**Background**

A maker of cable window regulators needs the motor with gearbox that turns the cable drum, and so raises and lowers the glass of a car door. It is screwed to the door's inner panel. One million are needed a year. It is a cheap product, and cost decides orders.

**Goals**

- At 12 V, turn the drum at 60 rpm or more against 2 Nm.
- Give at least 7 Nm stalled at 12 V, at 20 °C and still at 85 °C.
- Soften the blow when the glass meets its seal, and bear the drive's own stall torque.
- Hold the glass with the current off.
- Report travel and direction in steps of 2° of the drum or finer.
- Last 20,000 cycles, in runs of about 5 s.

**Constraints**

- The door's controller supplies and reverses 12 V DC and cuts it at a stall. Stall current: 25 A at most at 20 °C.
- -40 to +85 °C, with water running down inside the door. The car's radio must not be disturbed.
- Mass: 500 g at most.
- Room: 125 x 170 mm along the panel, 27 mm high on the motor's side of the seats and 10 mm on the other, the output excepted.
- Three M6 screws with their seats in one plane. Seen from the motor's side, they lie at (-44.5, 29.8), (49.5, 19.4) and (-5.1, -38.7) mm from the output's axis.
- Drum: 12-tooth spline, module 1.25, 30°, to ISO 4156, from 6 to 16 mm beyond the seats. A 7 mm pin centres the drum's housing and ends 22 mm beyond the seats.
- Plug: two 2.8 x 0.8 mm tabs to ISO 8092 and four 0.63 mm square pins at 2.54 mm pitch.
- The maker is a car-parts firm with moulding, presswork, machining, heat treatment, winding and assembly lines. It has the trade's usual suppliers of castings, forgings, rubber, springs, magnets, electronics and standard parts.

---

**What the glass asks of the drive**

Three cases size the drive: lifting at 2 Nm, stalling against the seal, and holding with no current. The controller only reverses DC, so a brushless motor would need its own inverter. I take a brushed motor with ferrite magnets.

**One worm, one start**

The room is 27 + 10 = 37 mm high. A motor standing on the drum's axis fails at once: core, end plates and winding heads alone take 25 + 1.8 + 11 = 37.8 mm. So the motor lies along the panel and a worm turns the corner.

A spur train would need about three pairs of 4.2:1, and a brake to hold the glass. A worm does both jobs in one mesh. With one start, module 0.7 and a pitch radius of 4.4 mm, its lead angle is asin(0.7 / 8.8) = 4.6°. The wheel cannot drive it back if the mesh's friction exceeds tan 4.6° x cos 14.5° = 0.08. Two starts would waste less torque, but need over 0.15, which greased steel on acetal does not give.

The wheel has 73 teeth. The motor runs at 6,700 rpm unloaded, so the drum turns at 92 rpm. The motor gives 0.29 Nm stalled, and a mesh with friction of 0.1 passes on 43%: 0.29 x 73 x 0.43 = 9.1 Nm. Fifty teeth would leave 6.2 Nm, under the target.

**Thick plastic teeth, thin steel thread**

At 9 Nm the teeth carry 9 / 0.0256 = 350 N. Acetal is the weaker partner, so its teeth are 1.5 mm thick at the pitch circle, where an even split gives 1.1. The hardened thread keeps 0.56 mm. I estimate 34 MPa at the tooth's root, to be confirmed by test.

The wheel does not drive the output directly. Its three ribs push rubber blocks, three for each direction, and these push three jaws on the driver, which carries the spline. The rubber softens the blow at the seal.

**A motor with two flats**

A round can must leave room for its flange, so it could be only 34 mm across. With the same magnets its rotor shrinks from 12.3 to 9.3 mm radius, or 57% of the area. The core must then grow from 25 to 44 mm, and the unit to about 171 mm, over the limit. A can 40 mm wide with flats 29.4 mm apart keeps the larger rotor.

The core has eight slots with coils of 23 turns of 0.45 mm wire, or 368 conductors. At 0.266 mWb a pole that gives 368 x 0.266 / 2π = 15.6 mNm/A. The stall current is 20.5 A, so the resistance is 12 / 20.5 = 0.59 ohm. At 2 Nm the motor draws 5.9 A, and the drum turns at (12 - 5.9 x 0.59) / 0.0156 = 546 rad/s over 73, or about 71 rpm.

**350 N of thrust, both ways**

The worm pushes the shaft toward the can or away from it. Its domed ends meet a hard disc in the can's boss and an M4 screw in the worm tube. The screw is run up to the shaft and backed off by 0.1 mm, which takes up the scatter of housing, can and shaft without sorted shims. Its brass insert passes the thrust on at 350 / (π x 5 x 6) = 3.7 MPa of shear.

The shaft runs in sintered bushes at its two ends. A third close bush would fight the other two whenever the can sits off the axis. The middle one therefore has 0.2 mm of play and only limits bending. This lets the can stand about 0.3 mm off.

**Brushes, plug and pulses in one layer**

One moulded holder is clamped between the housing's neck and the can's flange. It carries brushes, chokes, capacitor, sensor board and plug, so the electrical parts form one sub-assembly.

A two-pole ring magnet on the shaft passes two Hall switches a quarter turn apart. That gives 4 x 73 = 292 edges a drum turn, or 1.2° each. The switches are soldered to the sensor board, 1.1 mm clear of the magnet.

**Keeping water out**

- One rubber ring seals the holder in the can, and its twin seals it against the neck.
- The gear cover is welded by laser to a rib of the housing. Screws would need bosses and a gasket.
- O-rings seal the driver outside, against the cover, and inside, against the fixed axle.
- The housing breathes through a membrane, so that cooling does not suck water past the seals.

**Processes for a million a year**

- **Housing, PBT-GF30:** injection moulded over the steel axle. Feet, wheel cup, worm tube and neck are one piece. The worm bore steps down from the neck, so one slide forms it.
- **Cover and holder, PBT-GF30; driver and end plates, PA6-GF30:** moulded with even walls and draft.
- **Worm wheel, acetal:** moulded, then hobbed. Moulding the slanted teeth would need a turning ring in the mould.
- **Can, DC01:** deep drawn in 1.6 mm sheet, pierced and zinc plated.
- **Core, M400-50A:** 49 pegged laminations and one plain one, blanked and interlocked in a progressive die.
- **Shaft, C45, and axle, 23MnB4:** cold headed and ground. The shaft's worm is cut and hardened by induction before grinding; the axle is zinc plated last.
- **Terminals, brass:** blanked and tinned.
- **Bushes:** pressed, sintered and oiled bronze.
- **Damper and flange seals, nitrile rubber:** moulded and cured.
- **Rear disc and brush springs, spring steel:** blanked and coiled.
- **Sensor board, FR4:** etched, fitted with its parts and lacquered.

Magnets, commutator, wire, slot paper, brushes, chokes, capacitor, Hall switches, O-rings, membrane, insert, screws, washer and clip are bought, in catalogue sizes or made to drawing.

**Order of assembly**

1. Fit springs, brushes, chokes, capacitor and seals to the holder.
2. Press the commutator and the core on the shaft, with an end plate slipped on at each side of the core; add the slot liners, wind and weld.
3. Part the brushes with a sleeve and slide the holder over the commutator. Add the sensor board and ring magnet.
4. Put disc, bush and magnets into the can.
5. Fit membrane, thrust insert and two bushes to the housing.
6. Push in the armature, add the can, drive four screws and set the thrust screw.
7. Grease. Turn the wheel in along its helix; add damper, driver, O-ring and cover, and weld.
8. Fit the axle's O-ring, washer and clip.

**Check against the brief**

| Target | Verdict |
|---|---|
| 60 rpm at 2 Nm | met by calculation, about 71 rpm |
| 7 Nm stalled, 20 °C | about 9 Nm by calculation; not shown for weak magnets and high mesh friction, where I estimate 7.4: their limits are to be worked out and the stall measured |
| 7 Nm stalled, 85 °C | missed: about 6.4 Nm at best, as copper resists more and ferrite weakens |
| Soften the blow, bear the stall | to be tested |
| Hold the glass | calculated for friction above 0.08; to be tested with vibration |
| Steps of 2° | met by calculation, 1.2° |
| 20,000 cycles | to be tested |
| 25 A stalled, 20 °C | met by calculation, 20.5 A |
| Temperature, water, radio | to be tested; common nitrile stiffens near -30 °C, so damper, seals and O-rings must first be specified in a grade for -40 °C |
| 500 g | I estimate about 400 g and allow 450; to be weighed |
| Room | met: 111 x 152 mm in 125 x 170, and 24.2 and 8.2 mm from the seats in 27 and 10 |
| Screws, pin, plug | met in place and size; the M6 screws clamp bare plastic, so their hold at 85 °C is to be worked out with creep and tested, and steel sleeves added if it is too low |
| Spline | fit in the drum to be tested: it tapers by half a degree, and its last 2.5 mm are a lead-in |
| Low cost | not costed: pieces, tools and assembly have still to be priced at a million a year |

**Too weak a stall in a hot door**

The hot stall lacks 7 - 6.4 = 0.6 Nm at best, and 7 - 7.4 x 6.4 / 9.1 = 1.8 Nm with weak magnets and high mesh friction, so before release the core and magnets must be lengthened and the winding reworked to close the larger gap, with 60 rpm, 25 A, 500 g and the room's 170 mm still held. This costs mass and money, and loads teeth and damper more at a stall: with about 9.1 x 7 / (7 - 1.8) = 12 Nm at 20 °C, and with still more in frost, when copper resists less and ferrite is stronger. The lengths, the turns and the wire have still to be worked out, and whether teeth and damper bear the stall at -40 °C. None of this is in the model yet: it still has the short core and magnets and the old winding.

**What I accept, and what stays open**

- The brush springs press with 5.8 x 0.38 = 2.2 N when new, but with only 1.1 N after 3 mm of wear. Contact with worn brushes is to be tested.
- The acetal teeth will yield locally at stall while they bed in. This is open: their root stress with the stronger motor must be set against acetal's strength at 85 °C, and a plastic that is stronger when hot chosen for the wheel if it is too high. A face wider than 7.2 mm would not help, as the worm reaches across only about 6.7 mm of it. The life test must confirm them.
- The damper's few degrees of give lie between the sensor and the drum, so the glass's true place shifts a little with load.
- The drive has no end stop and relies on the controller to limit the winding's heat. A stall's 12 x 20.5 = 246 W warms 26 g of copper by about 25 K a second. How soon the controller cuts must still be asked of the buyer.
- The flange screws' heads stand 0.9 mm from the can's wall, so the driving tool must be slim.

design.py (build123d, millimetres) builds the pieces and their assembly, and ends with product, the parts list, where each made piece names the folder of its shop programs. Its other words: bodies: what moves as one, the first standing still; joins: how the copies of a body hold; joints: a tree, each at 0 in the pose drawn; couples: gears, screws, belts and cables; cables: drawn only; order: each copy with the way it comes from, and how far; show: about six seconds of the product at work; stands: false if it is held, hung or bolted down; mounted: what a wall, door or bench holds; part_of: the larger machine; in_place: wound, tied or threaded where it sits; yearly: how many are made in a year; spec: the ratings, loads, sizes and flows of such a product; lead: screwed in along its way. Part 1 of 2:

FILE: design.py
"""Car window lift motor: a 12 V brushed motor with a self-locking worm gear and a splined output."""
from math import acos, asin, cos, degrees, pi, radians, sin, sqrt, tan

from build123d import *


# Gearbox pieces stand about the axle, with z = 0 level with the worm. Motor pieces have their z along the shaft.
DRAFT = 1
WALL = 1.8
PRESS, KNURL_PRESS = 0.09, 0.05  # interference over the crests of flutes and knurls; the second, of a knurl in a plastic hub
REGISTER_PLAY, CRUSH, CRUSH_D = 0.15, 0.04, 1.2  # a register is clear all round, and centred by ribs that crush
LOW = (Align.CENTER, Align.CENTER, Align.MIN)

# Worm gear, 73:1; its lead angle of 4.6 degrees locks it against the glass's load
MODULE, TEETH, FLANK, SHIFT = 0.7, 73, 14.5, 0.2
WORM_R, WORM_TIP_R, WORM_ROOT_R = 4.4, 4.9, 3.3
LEAD_ANGLE = degrees(asin(MODULE / (2 * WORM_R)))
LEAD = pi * MODULE / cos(radians(LEAD_ANGLE))
WHEEL_R = LEAD * TEETH / (2 * pi)
CENTRES = WHEEL_R + WORM_R
TOOTH, BACKLASH = 1.5, 0.15  # the plastic tooth is thicker than the steel thread: 34 MPa at 9 Nm, 24 at the 6.4 Nm of a motor at 85 C
GROOVE, ROOT_ROUND = TOOTH + BACKLASH, 0.15
WHEEL_TIP_R, WHEEL_ROOT_R = WHEEL_R + (1 + SHIFT) * MODULE, WHEEL_R - (1.25 - SHIFT) * MODULE
WORM_HALF, RELIEF = 7, 4

# Places along the shaft, from the middle of the worm
TUBE_END, NECK_FACE, BAND_H = -32.3, 40.3, 6
FLANGE_AT = NECK_FACE + BAND_H
TIP_BUSH_AT, MID_BUSH_AT, REAR_BUSH_AT = -23.5, 22.5, 95.7
RING_AT, COMMUTATOR_AT, CORE_AT, MAGNET_AT = 31.1, 41, 59.1, 53.8

# Can
SHEET = 1.6  # one thickness throughout, though a drawn flange thickens
CAN_R, CAN_FLAT, CAN_CORNER = 20, 14.7, 4.5
CAN_H, CAN_EDGE, CAN_ROOT = 46.3, 3.2, 0.8
SHOULDER_R, SHOULDER_H, SHOULDER_SLOPE = 11.2, 3, 20
BOSS_R, BOSS_H, BOSS_EDGE = 7, 60, 2.5
PANELS = [(19, 8, 0.25), (13, 40.5, 0.6)]  # width, start and depth of the steps in each flat
FLANGE_RIM, EAR_R, EAR_HOLE = 1.5, 4.5, 3.9
EAR_X, EAR_Y = 22, 10
EARS = [(x, y) for y in (-EAR_Y, EAR_Y) for x in (-EAR_X, EAR_X)]
SCREW_D, SCREW_L, SCREW_HEAD, SCREW_HEAD_H, PILOT = 3.5, 10, 6.6, 2.9, 2.8
SCREW_POINT, SCREW_CLEAR = 2.8, 0.6

# Bearings and thrust stops
# The shaft runs in its two end bushes. The middle one only steadies it, so its play lets the can stand 0.33 off the axis.
TIP_D, MID_D, SHAFT_D, RUNNING, MID_PLAY = 5, 10, 7, 0.05, 0.2
BUSH_SEAT, BUSH_L = 2 * (BOSS_R - SHEET), 8
MID_SEAT, MID_BUSH_L = 13, 6
TIP_SEAT, TIP_BUSH_L = 8, 6
FLUTES, FLUTE_R, FLUTE_DEPTH = 12, 1, 0.1
DISC_T, REAR_DISC_D = 0.6, 9
THRUST_D, THRUST_L = 4, 8  # M4 x 8 set screw, which has 0.8 of travel either way
INSERT_D, INSERT_L, TIP_ROOM = 5, 6, 6.3  # its heat-set brass insert, half as wide as the tube's end; the room round the shaft's tip
END_PLAY, END_DOME = 0.1, 15  # the screw is run up to the shaft and backed off by the play; the radius of the shaft's ends
SHAFT_TIP = TUBE_END + THRUST_L + END_PLAY
SHAFT_END = FLANGE_AT + BOSS_H - SHEET - DISC_T
SHAFT_CONE, SHAFT_CHAMFER = 4, 0.5

# The door's controller fuses and reverses the current, and cuts it at a stall.
# Armature and field: 15.6 mNm/A, 6,700 rpm unloaded, 0.3 Nm and 20.5 A stalled at 12 V
SLOTS, LAMINATIONS, LAMINATION_T = 8, 50, 0.5
CORE_L = LAMINATIONS * LAMINATION_T
CORE_R, SLOT_OUT, SLOT_IN, POLE_W, SLOT_MOUTH = 12.3, 11.2, 6.3, 2.9, 1.6
LOCK_R, LOCK_HOLE, LOCK_D, LOCK_H = 5.4, 1.2, 1.23, 0.25  # half-sheared pegs, pressed into the holes of the next lamination, which is turned by one slot
KNURL_D, HUB_KNURL_D = 7.1, 8.1  # under the core and the commutator; knurls are drawn plain, at their crests
CORE_BORE, HUB_BORE = KNURL_D - PRESS, HUB_KNURL_D - KNURL_PRESS
HEAD_H, HEAD_R, HEAD_EDGE, HOOK_GAP = 5.5, 11.3, 3, 1.5  # the end turns fill under half of each head
PLATE_T, SLEEVE_R, SLEEVE_BORE, LINER_T = 0.9, 4.7, 7.2, 0.2
PLATE_R = CORE_R - 0.3  # the gate's vestige on the rim stays out of the air gap
SLEEVE_H = PLATE_T + HEAD_H + HOOK_GAP  # it covers the shaft under the whole head, and butts on the commutator
COMMUTATOR_R, COMMUTATOR_NOSE, HOOK_R, HOOK_H = 6.2, 0.8, 7.5, 1.5
COMMUTATOR_L = CORE_AT - SLEEVE_H - COMMUTATOR_AT
AIR_GAP, GLUE, MAGNET_L, MAGNET_HALF, MAGNET_EDGE = 0.5, 0.05, 35.5, 11.5, 6.4
RING_D, RING_L, RING_HUB, RING_CLEAR = 16, 4, 12.4, 0.9

# Brush holder, z = 0 on the neck's face
BAND_OUT, FLOOR = 0.4, 3
SEAL_T, SEAL_GAP, SEAL_H, REBATE, REBATE_W = 1.25, 1, 1.6, 1.25, 1.7
SPIGOT = -SHEET - SEAL_GAP  # offsets from the can's outside
TUB = SPIGOT - 1.2
REGISTER_TOP, SPIGOT_TOP, SPIGOT_DOWN = 11.3, 13.1, 2  # the magnets' ends keep the seal on its spigot
CRUSH_ANGLES = (36, 144, 216, 324)
SHROUD_X, SHROUD_STEP, SHROUD_HALF, SHROUD_TOP, SHROUD_WALL = (-42.6, -29), -38, 10, 19, 1.2
ARM_HALF, ARM_FROM = 5.7, -32
BRUSH_L, BRUSH_W, BRUSH_H, BRUSH_PLAY = 6, 4, 4.5, 0.1
GUIDE_X, GUIDE_WALL, LIP, LIP_X = (6.7, 15.9), 1.2, 1, (8, 13)
GUIDE_TOP = FLOOR + BRUSH_H + 2 * BRUSH_PLAY + LIP
BRUSH_Z = FLOOR + BRUSH_H / 2
SPRING_D, SPRING_WIRE, SPRING_COILS, SPRING_FREE = 3.6, 0.3, 6, 9.5
SPRING_L = GUIDE_X[1] - COMMUTATOR_R - BRUSH_L
CHOKE_D, CHOKE_L, CHOKE_Z, CHOKES = 5, 9, 1, [(-8.8, 7.6), (8.8, -7.6)]
BLADE_X, BLADE_W, BLADE_T, BLADE_Y, BLADE_TOP = -33.4, 2.8, 0.8, 4.4, 15  # 2.8 x 0.8 tabs to ISO 8092
TAB_X, TAB_W, TAB_TOP = -13.3, 2, 11
PIN_X, PIN_T, PIN_PITCH, PIN_TOP, PIN_POINT = -39, 0.63, 2.54, 13.5, 0.15  # 0.63 square pins for MQS sockets
RUN_W, PIN_RUN = 0.95, 1.3
PIN_YS = [(k - 1.5) * PIN_PITCH for k in range(4)]
LEG_X, LEG_END, LEG_HOLE = -14.8, -4.1, 1.3
BOARD_T, BOARD_OUT, BOARD_HOLE, PEG_D, PEGS = 1, SPIGOT - 0.3, 10.6, 2, [(11.5, 7), (11.5, -7)]
HALL_R, HALL_W, HALL_L, HALL_H = 7, 2.4, 2.9, 1.1  # SOT-23 over its leads; it clears the ring magnet's face by 1.1
LEAD_D = 0.5

# Gear housing
TOP, HUB_TOP, FOOT, MOUTH = 8.5, 12.5, -8, -9
CUP_R, RIM_IN, SKIRT_R, FLARE = 29.4, 27.9, 32, 3.5
ROOM_R, MOUTH_R = 27.85, 30.1
HUB_R, VALLEY_Z, VALLEY_RISE = 5, 5.8, 1
PLEATS, RIB = 5, 1.7
DOME_R, DOME_TOP, DOME_EDGE = 68, 13.2, 7
POCKET_R, BRIDGE_R, BRIDGE_TOP = 9.7, 17, 10.3
PADS, PAD_H = [(5, (-5.4, 18.7)), (5, (-5.5, -18.4)), (3.6, (-7.5, -23.8))], 0.3
DOME_PAD, LABEL, ARC_LABEL = (3.2, (13.2, -21.5)), (21, 25.8, -7, 7), (24.4, 27.2)
WELL, WELL_D, HOLLOW_END = (24, 0), 6.6, 20
FEET = [(-44.5, 29.8), (49.5, 19.4)]
FOOT_R, FOOT_FLAT, FOOT_WALL, FOOT_FLOOR = 10.1, 8.4, 1.3, 2
LUG, LUG_R, LUG_TOP, LUG_BRACE = (-5.1, -38.7), 7, 3, ((0.9, -37.9), (7.2, -30))
MOUNT_HOLE = 6.4  # clearance for the door's M6 screws, ISO 273 fine
RIBS = [((-36.6, 31.2), (11, 36.3)), ((-24.4, 32.4), (-17.8, 23)), ((-9.4, 34), (-8.7, 27.6)), ((-37.2, 24.8), (-24, 16.4)),
        ((-39.6, 21.2), (-28.6, 2)), ((26.8, 10.8), (41.6, 16.1)), ((44, 11.8), (29, -11)), ((35.2, 25.2), (41.6, 23))]
BEAD_D, RIB_BEADS = 2.6, [(-32.3, 31.7), (-30.8, 20.7), (-38.7, 19.7)]
TUBE = [(5, TUBE_END), (5.1, -26), (6.5, -23.8), (6.6, -12), (7, -8), (7, 17.5), (7.5, 18.5), (7.5, 21), (9.3, 23), (9.5, 28)]
WORM_BORE, NECK_ROOM, ROOM_HALF, ROOM_LEFT = 10.6, 35.5, 8.8, (-14, -6.5)
NECK_STEP, CHEST_END, CHEST_HALF, CHEST_TOP, CHEST_DOWN = 34, 26.7, 11.7, 12, 10.5
POST_R, POST_END, POST_FOOT_R, LIP_T, KEY_X = 4, 36, 3.3, 1.3, (15, 16.7)
CHEST = [(15.5, 37), (15.5, 33), (23.5, CHEST_END), (CENTRES + CHEST_HALF, CHEST_END), (CENTRES + CHEST_HALF, 37)]
WEBS, WEB_Z = [[(1, 27), (14, 20), (24, 18), (24, 37), (1, 37)], [(36, 24.6), (42, 22.6), (54.5, 26), (54.5, 37), (36, 37)]], (-1, 2.5)
RIDGE, GUSSET, TUBE_PAD = (5.6, 12.6, 26, 37), [(13.8, 24.6), (23.5, 25), (14.2, 31.5)], (27, 32.6, -5, 10.5)
SOCKET, SOCKET_D, SOCKET_TOP, SOCKET_FLOOR, SOCKET_RING, SOCKET_STEP, SOCKET_HOLE = (CENTRES, 27.8), 12.8, 13.5, 10.2, 6.3, 4.7, 3.6
VENT_SEAT, VENT_BORE, VENT_DUCT, MEMBRANE_D, MEMBRANE_T = 10, 1.4, 2.4, 3.4, 0.2  # the socket guards the breather
STUD, STUD_D, STUD_HOLE, STUD_DEPTH = (CENTRES, -14.5), 7.8, 4.7, 2.8
TIP_PAD = (4.4, -26.6, 5.3)  # width, end and top of the flat on the tube's tip
NOTCH_FLOOR, HUB_PAD = 12.6, 9
AXLE_TOP, DIMPLE_R, DIMPLE_DEPTH = HUB_TOP + PAD_H + 0.4, 0.9, 0.4

# Wheel, damper, driver, cover and axle
AXLE_D, AXLE_TOP_D, AXLE_PILOT, AXLE_STEP, AXLE_END = 7.9, 6, 7, 4.5, -30  # the pilot bears in the regulator's drum housing
ANCHOR_D, ANCHOR = 7.1, (0, 2)  # the groove by which the moulding holds the axle
COLLAR_D, PLAY = 12, 0.2
LAND, LAND_PLAY = 4, 0.15  # the driver runs on two lands, one on the axle's shank and one on its pilot
FACE, WHEEL_DOWN, WHEEL_RIM, WHEEL_HUB = 7.2, -6, 22.6, 8
TWIST = degrees(FACE * tan(radians(LEAD_ANGLE)) / WHEEL_R)  # of the teeth, from face to face
JAWS, JAW_T, JAW_R, JAW_POINT, NIP, BRIDGE_T = 3, 3, (10.2, 21.6), 0.8, 0.1, 1.5
DRIVER_T, DRIVER_R = 2.2, 22.4
DRIVER_TOP = WHEEL_DOWN - PLAY
DRIVER_UNDER = DRIVER_TOP - DRIVER_T
SHANK_END = DRIVER_TOP - 0.5 - LAND
BULGE = 1  # room over the damper
DAMPER_H = FACE / 2 - WALL - WHEEL_DOWN - BULGE
NECK_D, NECK_END, SPLINE_END = 17, -14, -24
SPLINE_MODULE, SPLINE_TEETH, SPLINE_FLANK, SPLINE_POINT = 1.25, 12, 30, 2.5  # ISO 4156 spline for the regulator's drum, with draft
CORD, CORD_GAP, CORD_ROOM, CORD_TOP = 2, 1.65, 2.7, -9.9  # O-ring 17 x 2
AXLE_CORD, AXLE_CORD_GAP, AXLE_CORD_ROOM = 1.5, 1.2, 2  # O-ring 7 x 1.5
LEAD_IN, AXLE_LEAD_IN, LEAD_IN_W = 1, 0.65, 0.38  # at the mouth of each gland; it ends short of the ring's middle
WELD_R, WELD_RIB, WELD_FLANGE = (30.55, 31.45), 0.6, 1  # the cover is drawn on the unmelted rib; the weld sinks it by 0.3
COVER_FACE = MOUTH - WELD_RIB
COVER_SPIGOT, COVER_RIBS, COVER_TOP, COVER_NOSE = 2.6, 8, -9.2, -13.8
WASHER_D, WASHER_T = 13, 0.5  # DIN 988 shim 7 x 13
CLIP_GROOVE, GROOVE_W, CLIP_T, CLIP_D = 6, 0.75, 0.7, 12  # DIN 6799 size 6
CLIP_AT = SPLINE_END - PLAY / 2 - WASHER_T - CLIP_T
RAMP_L, RAMP_ANGLE = 0.9, 20  # lead-in to ISO 3601-2 on the groove's unloaded flank, which the axle O-ring climbs


def polar(r, angle):
    return r * cos(radians(angle)), r * sin(radians(angle))


def two_flats(r, flat, corner=0):
    with BuildSketch() as s:
        Circle(r)
        Rectangle(3 * r, 2 * flat, mode=Mode.INTERSECT)
        if corner:
            fillet([v for v in s.vertices() if abs(v.Y) > 1], corner)
    return s.sketch


def can_section(out=0):
    """The can's outline, grown by out."""
    return two_flats(CAN_R + out, CAN_FLAT + out, CAN_CORNER + out)


def outline(*points, corner=0):
    with BuildSketch() as s:
        with BuildLine():
            Polyline(*points, close=True)
        make_face()
        if corner:
            fillet(s.vertices(), corner)
    return s.sketch


def prism(sketch, z0, z1, taper=0):
    """The sketch at z0, run up or down to z1 and narrowing by taper."""
    way = (0, 0, 1 if z1 > z0 else -1)
    with BuildPart() as p:
        extrude(Pos(0, 0, z0) * sketch, abs(z1 - z0), way)
        if taper:
            draft([f for f in p.faces() if abs(f.normal_at().Z) < 0.5], Plane((0, 0, z0), z_dir=way), taper)
    return p.part


def drafted(sketch, z0, z1, parting=0):
    """The sketch at the parting, drafted down to z0 and up to z1."""
    return prism(sketch, parting, z0, DRAFT) + prism(sketch, parting, z1, DRAFT)


def capped(sketch, z0, z1, radius):
    """Drafted, with its top edges rounded."""
    with BuildPart() as p:
        add(drafted(sketch, z0, z1))
        fillet(p.edges().group_by(Axis.Z)[-1], radius)
    return p.part


def turned(*points):
    """The (radius, z) profile, revolved."""
    with BuildPart() as p:
        with BuildSketch(Plane.XZ):
            add(outline(*points))
        revolve()
    return p.part


def disc(d, at=(0, 0)):
    with BuildSketch() as s:
        with Locations(at):
            Circle(d / 2)
    return s.sketch


def oblong(x0, x1, y0, y1, corner=0):
    return outline((x0, y0), (x1, y0), (x1, y1), (x0, y1), corner=corner)


def bar(a, b, width):
    with BuildSketch() as s:
        SlotCenterPoint((Vector(a) + Vector(b)) / 2, b, width)
    return s.sketch


def sector(angle, out, r0, r1, corner=0):
    """A ring's sector about +x, with its sides moved out by out."""
    apex = -out / sin(radians(angle / 2))
    x, y = polar(2 * r1, angle / 2)
    with BuildSketch() as s:
        add(outline((apex, 0), (apex + x, -y), (apex + x, y)))
        Circle(r1, mode=Mode.INTERSECT)
        Circle(r0, mode=Mode.SUBTRACT)
        if corner:
            fillet([v for v in s.vertices() if abs(v.Y) > 0.01], corner)
    return s.sketch


def toothed(teeth, pitch_r, root_r, tip_r, thickness, flank):
    """An involute outline with round roots and a tooth on +x."""
    def half(r):
        a, b = radians(flank), acos(pitch_r * cos(radians(flank)) / r)
        return degrees(thickness / 2 / pitch_r + tan(a) - a - tan(b) + b)
    radii, step = (root_r + ROOT_ROUND, (root_r + ROOT_ROUND + tip_r) / 2, tip_r), 360 / teeth
    rise, fall = [polar(r, -half(r)) for r in radii], [polar(r, half(r)) for r in radii[::-1]]
    with BuildLine() as tooth:
        ThreePointArc(*rise)
        Line(rise[-1], fall[0])
        ThreePointArc(*fall)
        ThreePointArc(fall[-1], polar(root_r, step / 2), polar(radii[0], step - half(radii[0])))
    return Face(Wire([edge.rotate(Axis.Z, k * step) for k in range(teeth) for edge in tooth.edges()]))


def crush_ribs(r, angles):
    """Ribs that stand CRUSH proud of a seat of radius r."""
    with BuildSketch() as s:
        with Locations(*[polar(r + CRUSH - CRUSH_D / 2, a) for a in angles]):
            Circle(CRUSH_D / 2)
    return s.faces()


def on_shaft(y=0):
    """From a motor piece's frame to the gearbox's."""
    return Location((CENTRES, y, 0), (-90, 0, 0))


def domed(sketch, down=0):
    """The sketch run up to the dome of the wheel cup's floor, lowered by down."""
    with BuildPart() as p:
        add(prism(sketch, FLARE, HUB_TOP - down, DRAFT))
        with Locations((0, 0, DOME_TOP - down - DOME_R)):
            Sphere(DOME_R, rotation=(90, 0, 0), mode=Mode.INTERSECT)
    return p.part


def worm_bore():
    """The room for board, magnet, bushes, worm and insert, and the screws' pilot holes: all that the mould's slide forms"""
    seat, tip, bore, insert, room = MID_SEAT / 2, TIP_SEAT / 2, WORM_BORE / 2, INSERT_D / 2, TIP_ROOM / 2
    tip_mouth, seat_mouth, insert_end = TIP_BUSH_AT + TIP_BUSH_L, MID_BUSH_AT + MID_BUSH_L, TUBE_END + INSERT_L + 1
    with BuildPart() as p:
        add(turned((0, TUBE_END - 1), (insert, TUBE_END - 1), (insert, insert_end), (room, insert_end), (room + 0.05, TIP_BUSH_AT),
                   (tip, TIP_BUSH_AT), (tip, tip_mouth), (tip + 0.3, tip_mouth + 0.8), (tip + 0.4, -WORM_HALF - SHAFT_CONE - 1), (bore, -WORM_HALF - SHAFT_CONE + 1),
                   (bore + 0.3, MID_BUSH_AT), (seat, MID_BUSH_AT), (seat, seat_mouth - 0.5), (seat + 0.5, seat_mouth + 0.7), (0, seat_mouth + 0.7)))
        add(prism(oblong(-VENT_DUCT / 2, VENT_DUCT / 2, 0.2 - ROOM_HALF, 0), seat_mouth + 0.5, SOCKET[1] - VENT_DUCT / 2, 3))
        loft([Pos(0, 0, z) * oblong(left, CHEST_HALF - WALL - less, less - ROOM_HALF, ROOM_HALF - less, 2)
              for z, left, less in zip((NECK_ROOM, CHEST_END + 2), ROOM_LEFT, (0, 0.15))], ruled=True)
        add(prism(can_section(BOARD_OUT - 0.8), NECK_FACE, NECK_ROOM, DRAFT))
        add(prism(can_section(SPIGOT + REGISTER_PLAY), NECK_FACE, NECK_FACE - SPIGOT_DOWN - BOARD_T - PLAY, DRAFT / 2))  # its ledge keeps the board on its pegs
        add(prism(can_section(SPIGOT + REBATE_W), NECK_FACE, NECK_FACE - REBATE))
        for ear in EARS:
            add(prism(disc(PILOT, ear), FLANGE_AT, FLANGE_AT + SHEET - SCREW_L - SCREW_CLEAR))
    return on_shaft() * p.part

def neck():
    """The housing's mouth and screw posts, in the motor's frame."""
    def from_end(end):
        return on_shaft().inverse() * drafted(oblong(0, 2 * CENTRES, end, NECK_FACE + 1), -CAN_R, CAN_R)
    band = can_section(BAND_OUT + REGISTER_PLAY)
    with BuildPart() as p:
        add(prism(can_section(), NECK_STEP - 1, NECK_FACE) & from_end(NECK_STEP))
        fillet([e for e in p.edges() if e.center().Z < NECK_STEP + 1 and e.center().length > NECK_STEP + 1], 1)
        add(prism(can_section(BAND_OUT), NECK_FACE - LIP_T, NECK_FACE))
        cheek = outline((CHEST_HALF + 2, 0), (EAR_X + POST_FOOT_R + 0.2, 0), (EAR_X + POST_FOOT_R, EAR_Y), (EAR_X, EAR_Y + POST_FOOT_R - 0.3), (CHEST_HALF + 2, EAR_Y + POST_FOOT_R - 0.3))
        key = outline((KEY_X[0], EAR_Y), (EAR_X, CAN_FLAT - 2.6), (KEY_X[1], CAN_FLAT - 1.6), (KEY_X[1], CAN_FLAT), (KEY_X[0], CAN_FLAT))
        with BuildPart(mode=Mode.PRIVATE) as corner:
            add(prism(cheek + disc(2 * POST_FOOT_R, EARS[3]), POST_END - 1, NECK_FACE) & from_end(POST_END))
            add(prism(disc(2 * POST_R, EARS[3]) - band, NECK_FACE, FLANGE_AT, DRAFT / 2))
            add(prism(key - band, NECK_FACE, FLANGE_AT, DRAFT / 2))
            mirror(about=Plane.XZ)
            mirror(about=Plane.YZ)
        add(corner.part)
    return p.part

def housing_body():
    """The housing as moulded, without the axle's room."""
    valley_end, fold, skirt = VALLEY_Z + VALLEY_RISE, 180 / PLEATS, disc(2 * SKIRT_R + 0.3)
    with BuildPart() as p:
        add(turned((0, MOUTH), (SKIRT_R - 0.15, MOUTH), (SKIRT_R, 0), (SKIRT_R - 0.3, 1), (CUP_R + 0.1, FLARE), (CUP_R, TOP), (0, TOP)))
        # Worm tube, chest and neck
        add(on_shaft() * turned((0, TUBE_END - 0.1), (TUBE[0][0] - 0.6, TUBE_END), (TUBE[0][0], TUBE_END + 0.6), *TUBE[1:], (0, TUBE[-1][1])))
        add(prism(oblong(CENTRES - TIP_PAD[0] / 2, CENTRES + TIP_PAD[0] / 2, TUBE_END + 0.8, TIP_PAD[1], 0.4), 0, TIP_PAD[2], DRAFT))
        add(capped(outline(*CHEST, corner=1.6), -CHEST_DOWN, CHEST_TOP, 1.2))
        add(on_shaft() * neck())
        for side in (-1, 1):
            add(prism(oblong(CENTRES + side * CHEST_HALF, CENTRES + side * CAN_R, NECK_STEP - 1, POST_END - 0.2), CAN_FLAT + 1, NOTCH_FLOOR, DRAFT), mode=Mode.SUBTRACT)
        # Webs from the neck to the wheel cup and to the near foot
        add([drafted(outline(*web), *WEB_Z) for web in WEBS])
        add(capped(oblong(*RIDGE, 3.2), WEB_Z[0], TOP - 2, 3))
        add(prism(oblong(RIDGE[0] + WALL, RIDGE[1] - WALL, RIDGE[2], POST_END - 1) - skirt, WEB_Z[0], TOP - 2.4 - WALL, DRAFT), mode=Mode.SUBTRACT)
        add([drafted(outline(*GUSSET, corner=0.4), WEB_Z[0], TOP), drafted(oblong(*TUBE_PAD, 0.8), WEB_Z[0], TOP - 0.5)])
        # Feet on their ribs, and the lug
        add([drafted(bar(a, b, RIB), FOOT + 0.5, TOP) for a, b in RIBS])
        add([drafted(disc(BEAD_D, at), FOOT + 0.5, TOP) for at in RIB_BEADS])
        add([Location(at, 90) * drafted(two_flats(FOOT_R, FOOT_FLAT, 2.5), FOOT, TOP) for at in FEET])
        x, y = LUG
        add(drafted(outline((x - LUG_R, y / 2), (x - LUG_R, y - 2.3), (x, y - LUG_R - 1.3), (x + LUG_R, y - 2.3), (x + LUG_R, y / 2), corner=4.5), FOOT, LUG_TOP))
        coring = oblong(x - LUG_R + WALL, x + LUG_R - WALL, y + 3, -ROOM_R) - disc(MOUNT_HOLE + 2 * WALL, LUG) - skirt
        add(prism(coring, FOOT, LUG_TOP - 2, DRAFT), mode=Mode.SUBTRACT)
        add(drafted(bar(*LUG_BRACE, RIB), FOOT, LUG_TOP))
        # Socket on the neck and stud on the tube
        add([prism(disc(SOCKET_D, SOCKET), 0, SOCKET_TOP, DRAFT), prism(disc(STUD_D, STUD), 0, TOP, DRAFT)])
        add(prism(disc(SOCKET_D - 2 * FOOT_WALL, SOCKET), SOCKET_TOP, SOCKET_FLOOR, DRAFT), mode=Mode.SUBTRACT)
        add(prism(disc(SOCKET_RING, SOCKET), SOCKET_FLOOR, SOCKET_FLOOR + 1))
        for d, floor in ((SOCKET_STEP, SOCKET_FLOOR + 0.6), (SOCKET_HOLE, VENT_SEAT), (VENT_BORE, ROOM_HALF - 1)):
            add(prism(disc(d, SOCKET), SOCKET_FLOOR + 1, floor), mode=Mode.SUBTRACT)
        add(prism(disc(STUD_HOLE, STUD), TOP, TOP - STUD_DEPTH), mode=Mode.SUBTRACT)
        # Cups of the feet, and the three mounting holes
        cup = prism(two_flats(FOOT_R - FOOT_WALL, FOOT_FLAT - FOOT_WALL, 1.5), TOP, FOOT + FOOT_FLOOR, DRAFT)
        for at in FEET:
            add(Location(at, 90) * cup.fillet(0.8, cup.edges().group_by(Axis.Z)[0]), mode=Mode.SUBTRACT)
            add(prism(disc(MOUNT_HOLE, at), FOOT, 0), mode=Mode.SUBTRACT)
        add(prism(disc(MOUNT_HOLE + 0.4, LUG), LUG_TOP + 1, FOOT, DRAFT), mode=Mode.SUBTRACT)
        # Pleated floor
        add(turned((0, VALLEY_Z), (HUB_R, VALLEY_Z), (RIM_IN, valley_end), (RIM_IN + 0.05, TOP), (0, TOP)), mode=Mode.SUBTRACT)
        with PolarLocations(0, PLEATS):
            add(domed(sector(fold, RIB / 2 + 0.1, HUB_R - 1, CUP_R - 0.6)))
            add(prism(sector(fold, -RIB / 2 + 0.1, HUB_R + 0.2, POCKET_R), HUB_TOP, VALLEY_Z + 0.4, DRAFT), mode=Mode.SUBTRACT)
        add([prism(disc(2 * HUB_R + 0.2), FLARE, HUB_TOP, DRAFT), prism(disc(HUB_PAD), HUB_TOP, HUB_TOP + PAD_H)])
        add(Rot(0, 0, 180) * prism(sector(fold, 0, BRIDGE_R - RIB / 2, BRIDGE_R + RIB / 2), VALLEY_Z - 0.5, BRIDGE_TOP, DRAFT))
        add([prism(disc(*pad), VALLEY_Z, valley_end + PAD_H) for pad in PADS])
        add(Rot(0, 0, 3 * fold) * prism(sector(fold, -RIB, *ARC_LABEL, 0.8), VALLEY_Z, valley_end + PAD_H))
        add([domed(disc(*DOME_PAD), -PAD_H), Rot(0, 0, 4 * fold) * domed(oblong(*LABEL, 0.6), -PAD_H)])
        add(prism(disc(WELL_D, WELL), HUB_TOP, DOME_EDGE + PAD_H, DRAFT), mode=Mode.SUBTRACT)
        add(prism(disc(WELL_D / 2, WELL), DOME_EDGE, DOME_EDGE + 1))
        # Wheel chamber with its collar
        thrust = FACE / 2 + PLAY / 2
        add(turned((0, MOUTH), (MOUTH_R, MOUTH), (MOUTH_R - 0.15, -0.3), (ROOM_R, 2.4), (ROOM_R - 0.05, valley_end - WALL), (WHEEL_HUB, VALLEY_Z - WALL), (WHEEL_HUB - 0.3, thrust),
                   (COLLAR_D / 2 - PLAY / 2, thrust), (COLLAR_D / 2 - PLAY / 2 - 0.09, WHEEL_DOWN), (0, WHEEL_DOWN)), mode=Mode.SUBTRACT)
        with PolarLocations(0, PLEATS):
            add(domed(sector(fold, -RIB / 2, POCKET_R + RIB, HOLLOW_END), WALL + 0.1), mode=Mode.SUBTRACT)
        add(prism(disc(2 * WELD_R[1]) - disc(2 * WELD_R[0]), MOUTH, COVER_FACE))
        add(worm_bore(), mode=Mode.SUBTRACT)
    return p.part


def make_gear_housing():
    with BuildPart() as p:
        add(housing_body())
        add(make_axle(), mode=Mode.SUBTRACT)
    return p.part


def make_vent_membrane():
    return prism(disc(MEMBRANE_D), 0, MEMBRANE_T)


def make_thrust_insert():
    """Its knurl is drawn plain, as melted into its seat"""
    return prism(disc(INSERT_D) - disc(THRUST_D), 0, -INSERT_L)


def make_thrust_screw():
    with BuildPart() as p:
        add(prism(disc(THRUST_D), 0, -THRUST_L))
        chamfer(p.edges().group_by(Axis.Z)[0], THRUST_D / 8)
        with BuildSketch():
            RegularPolygon(THRUST_D / 4, 6, major_radius=False)
        extrude(amount=-3.1, mode=Mode.SUBTRACT)
    return p.part


def can_form(inset):
    """The can's outside (inset 0) or its inside (inset SHEET), on the face of its flange."""
    base = SHEET - inset
    with BuildPart() as p:
        add(prism(can_section(-inset), base, CAN_H - inset))
        fillet(p.edges().group_by(Axis.Z)[-1], CAN_EDGE - inset)
        top = CAN_H + SHOULDER_H - inset
        add(prism(disc(2 * SHOULDER_R - 1.4 * inset), CAN_H - inset, top, SHOULDER_SLOPE))
        fillet(p.edges().group_by(Axis.Z)[-1], BOSS_EDGE - 0.5 - inset)
        add(prism(disc(2 * (BOSS_R - inset)), top, BOSS_H - inset))
        fillet(p.edges().group_by(Axis.Z)[-1], BOSS_EDGE - inset)
        fillet(p.edges().filter_by_position(Axis.Z, top - 0.01, top + 0.01).sort_by(SortBy.LENGTH)[0], CAN_ROOT + inset)
        add(prism(oblong(-CENTRES, CENTRES, -CENTRES, CENTRES), base - SHEET, base))
        fillet([e for e in p.edges().filter_by_position(Axis.Z, base - 0.01, base + 0.01) if e.center().length < CAN_R + 1], CAN_ROOT + inset)
        for width, start, depth in PANELS:
            with BuildSketch(Plane.YZ):
                flat = CAN_FLAT - inset
                add(outline((flat + 0.2, start - 0.8), (flat - depth, start + 4 * depth), (flat - depth, CAN_H), (flat + 0.2, CAN_H)))
                mirror(about=Plane.YZ)
            extrude(amount=width / 2 + inset / 3, both=True, mode=Mode.SUBTRACT)
    return p.part


def flange_outline():
    return can_section(FLANGE_RIM) + oblong(-EAR_X - EAR_R, EAR_X + EAR_R, -EAR_Y - EAR_R, EAR_Y + EAR_R, EAR_R)


def make_can():
    with BuildPart() as p:
        add(can_form(0))
        add(prism(flange_outline(), 0, BOSS_H), mode=Mode.INTERSECT)
        add(can_form(SHEET), mode=Mode.SUBTRACT)
        with Locations(*EARS):
            Hole(EAR_HOLE / 2)
    return p.part


def make_power_terminal():
    left, right, base = BLADE_X - BLADE_W / 2, BLADE_X + BLADE_W / 2, FLOOR + 0.1
    with BuildPart() as p:
        with BuildSketch():
            add(outline((left, base + 1.2), (right - 0.5, base), (TAB_X + TAB_W / 2, base), (TAB_X + TAB_W / 2, TAB_TOP), (TAB_X - TAB_W / 2, TAB_TOP),
                        (TAB_X - TAB_W / 2, base + TAB_W), (right, base + TAB_W), (right, BLADE_TOP - 1.2), (right - 0.6, BLADE_TOP), (left + 0.6, BLADE_TOP), (left, BLADE_TOP - 1.2)))
            fillet(vertices(), BLADE_T / 2)
        extrude(amount=BLADE_T)
    return p.part


def signal_outline():
    """A stiff run inside the moulding, which narrows to the pin."""
    half, root = PIN_T / 2, BAND_H - 1
    with BuildSketch() as s:
        with BuildLine():
            FilletPolyline((PIN_X, root), (PIN_X, FLOOR + 0.5), (ARM_FROM, PIN_RUN), (LEG_X, PIN_RUN), (LEG_X, LEG_END + RUN_W / 2), radius=0.8)
            offset(amount=RUN_W / 2)
        make_face()
        side = [(half, root), (half, PIN_TOP - 4 * PIN_POINT), (half - PIN_POINT, PIN_TOP)]
        add(outline(*[(PIN_X + x, z) for x, z in side], *[(PIN_X - x, z) for x, z in side[::-1]]))
    return s.sketch


def make_signal_terminal():
    with BuildPart() as p:
        add(prism(signal_outline(), 0, PIN_T))
        with BuildSketch(Plane.YZ):  # the coined lead-in
            for face, way in ((0, 1), (PIN_T, -1)):
                add(outline((PIN_TOP - 4 * PIN_POINT, face), (PIN_TOP, face), (PIN_TOP, face + way * PIN_POINT)))
        extrude(amount=PIN_X - 1, mode=Mode.SUBTRACT)
    return p.part


POWER_PLACES = [Location((0, y + BLADE_T / 2, 0), (90, 0, 0)) for y in (BLADE_Y, -BLADE_Y)]
SIGNAL_PLACES = [Location((0, y + PIN_T / 2, 0), (90, 0, 0)) for y in PIN_YS]


def terminals():
    power, signal = make_power_terminal(), make_signal_terminal()
    return [place * power for place in POWER_PLACES] + [place * signal for place in SIGNAL_PLACES]


def shroud_outline(inset):
    return (oblong(SHROUD_STEP + inset, SHROUD_X[1] - inset, inset - SHROUD_HALF, SHROUD_HALF - inset, 0.5)
            + oblong(SHROUD_X[0] + inset, SHROUD_STEP + 3, inset + 0.6 - SHROUD_HALF, SHROUD_HALF - 0.6 - inset, 1.5 - inset / 2))


def lip_slots():
    """The steel that rises through the floor to form the undersides of the guides' lips."""
    half = BRUSH_W / 2 + BRUSH_PLAY
    with BuildPart() as p:
        loft([Pos(0, 0, z) * oblong(LIP_X[0] - lean, LIP_X[1] + lean, half - LIP - lean, half) for z, lean in ((0, 0.4), (GUIDE_TOP - LIP, 0))], ruled=True)
        mirror(about=Plane.XZ)
        mirror(about=Plane.YZ)
    return p.solids()


def holder_body():
    half = BRUSH_W / 2 + BRUSH_PLAY
    with BuildPart() as p:
        add(drafted(can_section(BAND_OUT), 0, BAND_H, FLOOR))
        # Spigots for the can and the neck
        add(prism(can_section(-SHEET - REGISTER_PLAY), BAND_H, REGISTER_TOP, DRAFT / 2))
        add([prism(rib, BAND_H, REGISTER_TOP, DRAFT / 2) for rib in crush_ribs(CAN_R - SHEET, CRUSH_ANGLES)])
        add([drafted(rib, 0, BAND_H, FLOOR) for rib in crush_ribs(CAN_R + BAND_OUT + REGISTER_PLAY, CRUSH_ANGLES)])
        add(prism(can_section(SPIGOT), REGISTER_TOP, SPIGOT_TOP))
        add(prism(can_section(SPIGOT) - can_section(TUB), 0, -SPIGOT_DOWN))
        add(prism(can_section(TUB), SPIGOT_TOP, FLOOR, DRAFT), mode=Mode.SUBTRACT)
        # Arm and connector
        add(drafted(oblong(ARM_FROM, -CAN_R + 2, -ARM_HALF, ARM_HALF), 0, BAND_H, FLOOR))
        add(prism(shroud_outline(0), FLOOR, SHROUD_TOP, DRAFT / 2))
        with BuildSketch(Plane.XY.offset(FLOOR)):
            add(oblong(SHROUD_X[0] + 0.5, SHROUD_X[1], 0.6 - SHROUD_HALF, SHROUD_HALF - 0.6))
        with BuildSketch():
            add(oblong(ARM_FROM - 1, SHROUD_X[1] - 0.2, -ARM_HALF - 0.3, ARM_HALF + 0.3))
        loft()
        add(prism(shroud_outline(SHROUD_WALL), SHROUD_TOP, BAND_H, DRAFT / 2), mode=Mode.SUBTRACT)
        with BuildSketch(Plane.YZ.offset(BLADE_X - 2.5)):  # catch for the plug's latch
            add(outline((SHROUD_HALF - 0.5, FLOOR), (SHROUD_HALF + 1.2, FLOOR), (SHROUD_HALF + 1.2, FLOOR + 1), (SHROUD_HALF - 0.5, FLOOR + 4)))
        extrude(amount=4)
        # Brush guides
        add(prism(oblong(-GUIDE_X[1] - 1, TAB_X + TAB_W, -ARM_HALF - 0.1, ARM_HALF + 0.1) & can_section(SPIGOT - 0.3), FLOOR, GUIDE_TOP, DRAFT))
        for side in (-1, 1):
            add(prism(oblong(side * GUIDE_X[0], side * (GUIDE_X[1] + 1), -half - GUIDE_WALL, half + GUIDE_WALL), FLOOR, GUIDE_TOP, DRAFT))
            for x0, x1, w in ((0, LIP_X[0], half), (LIP_X[0], LIP_X[1], half - LIP), (LIP_X[1], GUIDE_X[1], half)):
                add(prism(oblong(side * x0, side * x1, -w, w), FLOOR, GUIDE_TOP), mode=Mode.SUBTRACT)
        add(lip_slots(), mode=Mode.SUBTRACT)
        add(prism(disc(2 * COMMUTATOR_R + 0.8), 0, FLOOR), mode=Mode.SUBTRACT)
        for at in CHOKES:
            add(prism(disc(CHOKE_D + 2 * GLUE, at), CHOKE_Z, FLOOR), mode=Mode.SUBTRACT)
        for at in PEGS:
            add(prism(disc(PEG_D + 1.4, at), 0, -SPIGOT_DOWN))
            add(prism(disc(PEG_D - PLAY, at), -SPIGOT_DOWN, LEG_END + 0.5))
    return p.part


def make_brush_holder():
    with BuildPart() as p:
        add(holder_body())
        add(terminals(), mode=Mode.SUBTRACT)
    return p.part


def make_flange_seal():
    with BuildPart() as p:
        add(prism(can_section(SPIGOT + SEAL_T) - can_section(SPIGOT), 0, SEAL_H))
        fillet(p.edges().filter_by(Axis.Z, reverse=True), SEAL_T / 3)
    return p.part


def make_sensor_board():
    with BuildPart() as p:
        with BuildSketch():
            add(can_section(BOARD_OUT))
            Circle(BOARD_HOLE / 2, mode=Mode.SUBTRACT)
            with Locations(*PEGS):
                Circle(PEG_D / 2, mode=Mode.SUBTRACT)
            with Locations(*[(LEG_X, y) for y in PIN_YS]):
                Circle(LEG_HOLE / 2, mode=Mode.SUBTRACT)
        extrude(amount=BOARD_T)
    return p.part


def make_hall_switch():
    """Drawn as the block that it fills with its leads"""
    return prism(oblong(-HALL_W / 2, HALL_W / 2, -HALL_L / 2, HALL_L / 2), 0, HALL_H)


def end_dome(r):
    """How far a domed end of the shaft falls back at radius r."""
    return END_DOME - sqrt(END_DOME ** 2 - r ** 2)

def shaft_profile():
    """(radius, z) from the rim of the tip's dome to that of the rear one."""
    tip, middle, rear, c = (TIP_D - RUNNING) / 2, (MID_D - MID_PLAY) / 2, (SHAFT_D - RUNNING) / 2, SHAFT_CHAMFER
    neck, shoulder, hub_end, core_end = WORM_ROOT_R - 0.05, WORM_HALF + RELIEF, COMMUTATOR_AT + COMMUTATOR_L, CORE_AT + CORE_L
    first, last = SHAFT_TIP + end_dome(tip - c), SHAFT_END - end_dome(rear - c)
    return [(tip - c, first), (tip, first + c), (tip, -WORM_HALF - SHAFT_CONE), (WORM_TIP_R, -WORM_HALF), (WORM_TIP_R, WORM_HALF - 2 * c), (WORM_TIP_R - 2 * c, WORM_HALF), (neck, WORM_HALF),
            (neck, shoulder), (middle - c, shoulder), (middle, shoulder + c), (middle, COMMUTATOR_AT), (HUB_KNURL_D / 2, COMMUTATOR_AT), (HUB_KNURL_D / 2, hub_end - 2 * c),
            (KNURL_D / 2, hub_end), (KNURL_D / 2, core_end), (rear, core_end + c), (rear, last - c), (rear - c, last)]


def make_shaft():
    profile, slope = shaft_profile(), tan(radians(FLANK))
    with BuildPart(mode=Mode.PRIVATE) as groove:
        with BuildSketch(Plane.XZ):
            add(outline(*[(-r, side * (GROOVE / 2 + (r - WORM_R) * slope)) for r, side in ((WORM_ROOT_R, -1), (WORM_TIP_R + 0.3, -1), (WORM_TIP_R + 0.3, 1), (WORM_ROOT_R, 1))]))
        sweep(path=Edge.make_helix(LEAD, LEAD, WORM_R).rotate(Axis.Z, 180), is_frenet=True)
    with BuildPart() as p:
        with BuildSketch(Plane.XZ):
            with BuildLine():
                TangentArc((0, SHAFT_TIP), profile[0], tangent=(1, 0))
                Polyline(*profile)
                TangentArc((0, SHAFT_END), profile[-1], tangent=(1, 0))
                Line((0, SHAFT_END), (0, SHAFT_TIP))
            make_face()
        revolve()
        for k in range(-int((WORM_HALF + SHAFT_CONE) / LEAD) - 1, int(WORM_HALF / LEAD) + 2):
            with Locations((0, 0, (k - 0.5) * LEAD)):
                add(groove.part, mode=Mode.SUBTRACT)
    return p.part

def bush_outline(seat):
    """Fluted, so that it keys into its seat."""
    with BuildSketch() as s:
        Circle((seat + PRESS) / 2)
        with PolarLocations((seat + PRESS) / 2 + FLUTE_R - FLUTE_DEPTH, FLUTES, 180 / FLUTES):
            Circle(FLUTE_R, mode=Mode.SUBTRACT)
    return s.sketch


def bush(bore, seat, length):
    """A sintered bush, each chamfer ending in a land."""
    r, big, c, land = bore / 2, (seat + PRESS) / 2, 0.25, 0.15
    end = [(r, c), (r + land, c), (r + land + c, 0), (big - land - 0.1 - c, 0), (big - land - 0.1, c), (big + 1, c)]
    with BuildPart() as p:
        add(turned(*end, *[(x, length - z) for x, z in end[::-1]]))
        add(prism(bush_outline(seat), 0, length), mode=Mode.INTERSECT)
    return p.part


def make_shaft_bush():
    return bush(SHAFT_D, BUSH_SEAT, BUSH_L)


def make_middle_bush():
    return bush(MID_D, MID_SEAT, MID_BUSH_L)


def make_tip_bush():
    return bush(TIP_D, TIP_SEAT, TIP_BUSH_L)


def make_rear_disc():
    return prism(disc(REAR_DISC_D), 0, DISC_T)


def slot(inset=0, mouth=True):
    """One slot of the core, about +x."""
    with BuildSketch() as s:
        add(sector(360 / SLOTS, -POLE_W / 2 - inset, SLOT_IN + inset, SLOT_OUT - inset, 0.8 - inset))
        if mouth:
            add(oblong(SLOT_OUT - 1, CORE_R + 1, -SLOT_MOUTH / 2, SLOT_MOUTH / 2))
    return s.sketch


def core_outline(r, bore):
    with BuildSketch() as s:
        Circle(r)
        Circle(bore / 2, mode=Mode.SUBTRACT)
        with PolarLocations(0, SLOTS):
            add(slot(), mode=Mode.SUBTRACT)
    return s.sketch


LOCK_PEGS, LOCK_HOLES = ([polar(LOCK_R, (k + 0.5) * 360 / SLOTS) for k in range(first, SLOTS, 2)] for first in (0, 1))


def make_end_lamination():
    """It has no pegs, so that the stack ends flat."""
    with BuildPart() as p:
        add(prism(core_outline(CORE_R, CORE_BORE), 0, LAMINATION_T))
        with Locations(*LOCK_HOLES):
            Hole(LOCK_HOLE / 2)
    return p.part


def make_lamination():
    with BuildPart() as p:
        add(make_end_lamination())
        with Locations(*LOCK_PEGS):
            add(prism(disc(LOCK_D), LAMINATION_T, LAMINATION_T + LOCK_H))
            add(prism(disc(LOCK_D), 0, LOCK_H), mode=Mode.SUBTRACT)
    return p.part


def make_end_plate():
    with BuildPart() as p:
        add(Rot(0, 0, 180 / SLOTS) * prism(core_outline(PLATE_R, SLEEVE_BORE), 0, PLATE_T))
        add(prism(disc(2 * SLEEVE_R) - disc(SLEEVE_BORE), PLATE_T, SLEEVE_H, DRAFT / 2))
    return p.part


def make_slot_liner():
    return prism(slot(0, False) - slot(LINER_T, False) - slot(LINER_T), 0, CORE_L + 2 * PLATE_T)


def make_winding():
    """The eight coils as one solid"""
    length = CORE_L + 2 * PLATE_T
    with BuildPart() as p:
        with BuildSketch(Plane.XZ):
            add(oblong(SLEEVE_R + 0.1, HEAD_R, -HEAD_H, 0))
            add(oblong(SLEEVE_R + 0.1, HEAD_R, length, length + HEAD_H))
            fillet([v for v in vertices() if v.X > SLOT_IN and not -1 < v.Y < length + 1], HEAD_EDGE)
        revolve()
        with PolarLocations(0, SLOTS):
            add(prism(slot(LINER_T + 0.05, False), 0, length))
            add(prism(disc(2 * LEAD_D, (HOOK_R - 0.7, 0)), -HEAD_H, -HEAD_H - HOOK_GAP))
    return p.part


def make_commutator():
    with BuildPart() as p:
        add(turned((HUB_BORE / 2, 0), (COMMUTATOR_R - COMMUTATOR_NOSE, 0), (COMMUTATOR_R, COMMUTATOR_NOSE), (COMMUTATOR_R, COMMUTATOR_L), (HUB_BORE / 2, COMMUTATOR_L)))
        with PolarLocations(0, SLOTS, 180 / SLOTS):
            add(prism(oblong(COMMUTATOR_R - 0.7, HOOK_R, -0.2, 0.2), 0, COMMUTATOR_L), mode=Mode.SUBTRACT)
        with PolarLocations(0, SLOTS):
            add(prism(oblong(COMMUTATOR_R - 0.5, HOOK_R, -0.7, 0.7), COMMUTATOR_L - HOOK_H, COMMUTATOR_L))
    return p.part


def make_field_magnet():
    with BuildPart() as p:
        with BuildSketch():
            Circle(CAN_R - SHEET - GLUE)
            Circle(CORE_R + AIR_GAP, mode=Mode.SUBTRACT)
            add(oblong(MAGNET_EDGE, CAN_R, -MAGNET_HALF, MAGNET_HALF), mode=Mode.INTERSECT)
        extrude(amount=MAGNET_L)
    return p.part


def make_sensor_magnet():
    """Its hub runs clear of the middle bush, and keeps that from walking out of its seat."""
    bore, hub = (MID_D - MID_PLAY + GLUE) / 2, MID_BUSH_AT + MID_BUSH_L + RING_CLEAR - RING_AT
    return turned((bore, hub), (RING_HUB / 2, hub), (RING_HUB / 2, 0), (RING_D / 2, 0), (RING_D / 2, RING_L), (bore, RING_L))


def make_brush():
    with BuildPart() as p:
        add(prism(oblong(0, COMMUTATOR_R + BRUSH_L, -BRUSH_W / 2, BRUSH_W / 2) - disc(2 * COMMUTATOR_R), -BRUSH_H / 2, BRUSH_H / 2))
        add(Rot(0, 90, 0) * prism(disc(SPRING_D - 2 * SPRING_WIRE - 0.2), COMMUTATOR_R + BRUSH_L, COMMUTATOR_R + BRUSH_L + 1))
    return p.part


def make_brush_spring():
    """A coil that presses with 2.2 N, and with 1.1 N on a brush worn by 3 mm; drawn as the tube that it fills"""
    return prism(disc(SPRING_D) - disc(SPRING_D - 2 * SPRING_WIRE), 0, SPRING_L)


def make_choke():
    return prism(disc(CHOKE_D), 0, CHOKE_L)


def make_capacitor():
    with BuildPart() as p:
        Cylinder(1.25, 4)
        Cylinder(LEAD_D / 2, 2 * BLADE_Y + 2 * BLADE_T)
    return p.part


def make_flange_screw():
    with BuildPart() as p:
        Cylinder(SCREW_HEAD / 2, SCREW_HEAD_H, align=LOW)
        fillet(p.edges().group_by(Axis.Z)[-1], 0.9)
        add(turned((0, 0), (SCREW_D / 2, 0), (SCREW_D / 2, SCREW_POINT - SCREW_L), (SCREW_D / 10, -SCREW_L), (0, -SCREW_L)))
        with BuildSketch(Plane.XY.offset(SCREW_HEAD_H)):
            RegularPolygon(1.7, 6)  # drive recess
        extrude(amount=-1.5, mode=Mode.SUBTRACT)
    return p.part


def wheel_blank():
    """Rim, web and hub, with three pockets for the damper."""
    pocket = prism(sector(360 / JAWS, -JAW_T / 2, WHEEL_HUB, WHEEL_RIM, 1), WHEEL_DOWN, FACE / 2 - WALL, DRAFT / 2)
    with BuildPart() as p:
        add(prism(disc(2 * WHEEL_TIP_R), -FACE / 2, FACE / 2))
        add(prism(disc(2 * (WHEEL_RIM + WALL)), -FACE / 2, WHEEL_DOWN, DRAFT))
        with PolarLocations(0, JAWS, 180 / JAWS):
            add(pocket.fillet(0.5, pocket.edges().group_by(Axis.Z)[-1]), mode=Mode.SUBTRACT)
        add(prism(disc(2 * JAW_R[0]) - disc(2 * WHEEL_HUB + 0.1), WHEEL_DOWN, WHEEL_DOWN + BRIDGE_T + PLAY), mode=Mode.SUBTRACT)
        add(prism(disc(COLLAR_D), FACE / 2, WHEEL_DOWN, DRAFT / 2), mode=Mode.SUBTRACT)
    return p.part


def make_worm_wheel():
    teeth = toothed(TEETH, WHEEL_R, WHEEL_ROOT_R, WHEEL_TIP_R, TOOTH, FLANK)
    with BuildPart() as p:
        loft([Location((0, 0, z), 180 / TEETH + turn) * teeth for z, turn in ((-FACE / 2, 0), (FACE / 2, TWIST))], ruled=True)
        add(prism(disc(2 * WHEEL_RIM + 2), -FACE / 2, FACE / 2), mode=Mode.SUBTRACT)
        add(wheel_blank() & prism(disc(2 * (WHEEL_RIM + WALL) + 0.2), WHEEL_DOWN, FACE / 2))
    return p.part


def make_damper():
    """Six rubber blocks on a thin ring, each between a rib of the wheel and a jaw of the driver."""
    block = prism(sector(180 / JAWS, -JAW_T / 2 + NIP, WHEEL_HUB + 0.5, WHEEL_RIM - 1, 1.5), 0, DAMPER_H)
    with BuildPart() as p:
        with PolarLocations(0, 2 * JAWS, 90 / JAWS):
            add(block.chamfer(0.6, None, block.edges().group_by(Axis.Z)[-1]))
        add(prism(disc(2 * JAW_R[0] - 0.4) - disc(2 * WHEEL_HUB + 0.6), 0, BRIDGE_T))
    return p.part


def make_driver():
    pitch_r, gland = SPLINE_MODULE * SPLINE_TEETH / 2, AXLE_PILOT / 2 + AXLE_CORD_GAP
    root_r, point = pitch_r - 0.75 * SPLINE_MODULE, SPLINE_END + SPLINE_POINT
    big, small, floor = (AXLE_D + LAND_PLAY) / 2, (AXLE_PILOT + LAND_PLAY) / 2, SPLINE_END + AXLE_CORD_ROOM
    lean = LAND * tan(radians(DRAFT / 2))
    thick, thin = (toothed(SPLINE_TEETH, pitch_r, root_r - less, pitch_r + SPLINE_MODULE / 2 - less, pi * SPLINE_MODULE / 2 - 2 * less / cos(radians(SPLINE_FLANK)), SPLINE_FLANK)
                   for less in (0, (NECK_END - point) * tan(radians(DRAFT / 2))))
    pointed = toothed(SPLINE_TEETH, pitch_r, root_r - 0.15, root_r + 0.4, 0.2, SPLINE_FLANK)
    jaw = prism(oblong(*JAW_R, -JAW_T / 2, JAW_T / 2, 1), DRIVER_TOP, FACE / 2 - WALL - 0.5, DRAFT / 2)
    with BuildPart() as p:
        add(prism(disc(2 * DRIVER_R), DRIVER_TOP, DRIVER_UNDER))
        with PolarLocations(0, JAWS, 180 / JAWS):
            add(jaw.chamfer(JAW_POINT, None, jaw.edges().group_by(Axis.Z)[-1]))
        fillet([e for e in p.edges().filter_by_position(Axis.Z, DRIVER_TOP - 0.01, DRIVER_TOP + 0.01) if not e.is_closed], 0.4)
        # The shoulder keeps the O-ring below its gland's lead-in
        shoulder = NECK_D / 2 + CORD_GAP - 0.35
        add(turned((0, DRIVER_UNDER), (shoulder, DRIVER_UNDER), (shoulder - 0.05, CORD_TOP), (NECK_D / 2, CORD_TOP), (NECK_D / 2 - 0.05, NECK_END + 0.6), (NECK_D / 2 - 0.25, NECK_END), (0, NECK_END)))
        loft([Pos(0, 0, NECK_END) * thick, Pos(0, 0, point) * thin, Pos(0, 0, SPLINE_END) * pointed], ruled=True)
        add(turned((0, SPLINE_END), (gland + LEAD_IN_W, SPLINE_END), (gland, SPLINE_END + AXLE_LEAD_IN), (gland, floor), (small, floor), (small + lean, floor + LAND),
                   (small + 0.3, floor + LAND + 0.6), (big, SHANK_END), (big + lean, SHANK_END + LAND), (big + 0.5, DRIVER_TOP), (0, DRIVER_TOP)), mode=Mode.SUBTRACT)
    return p.part
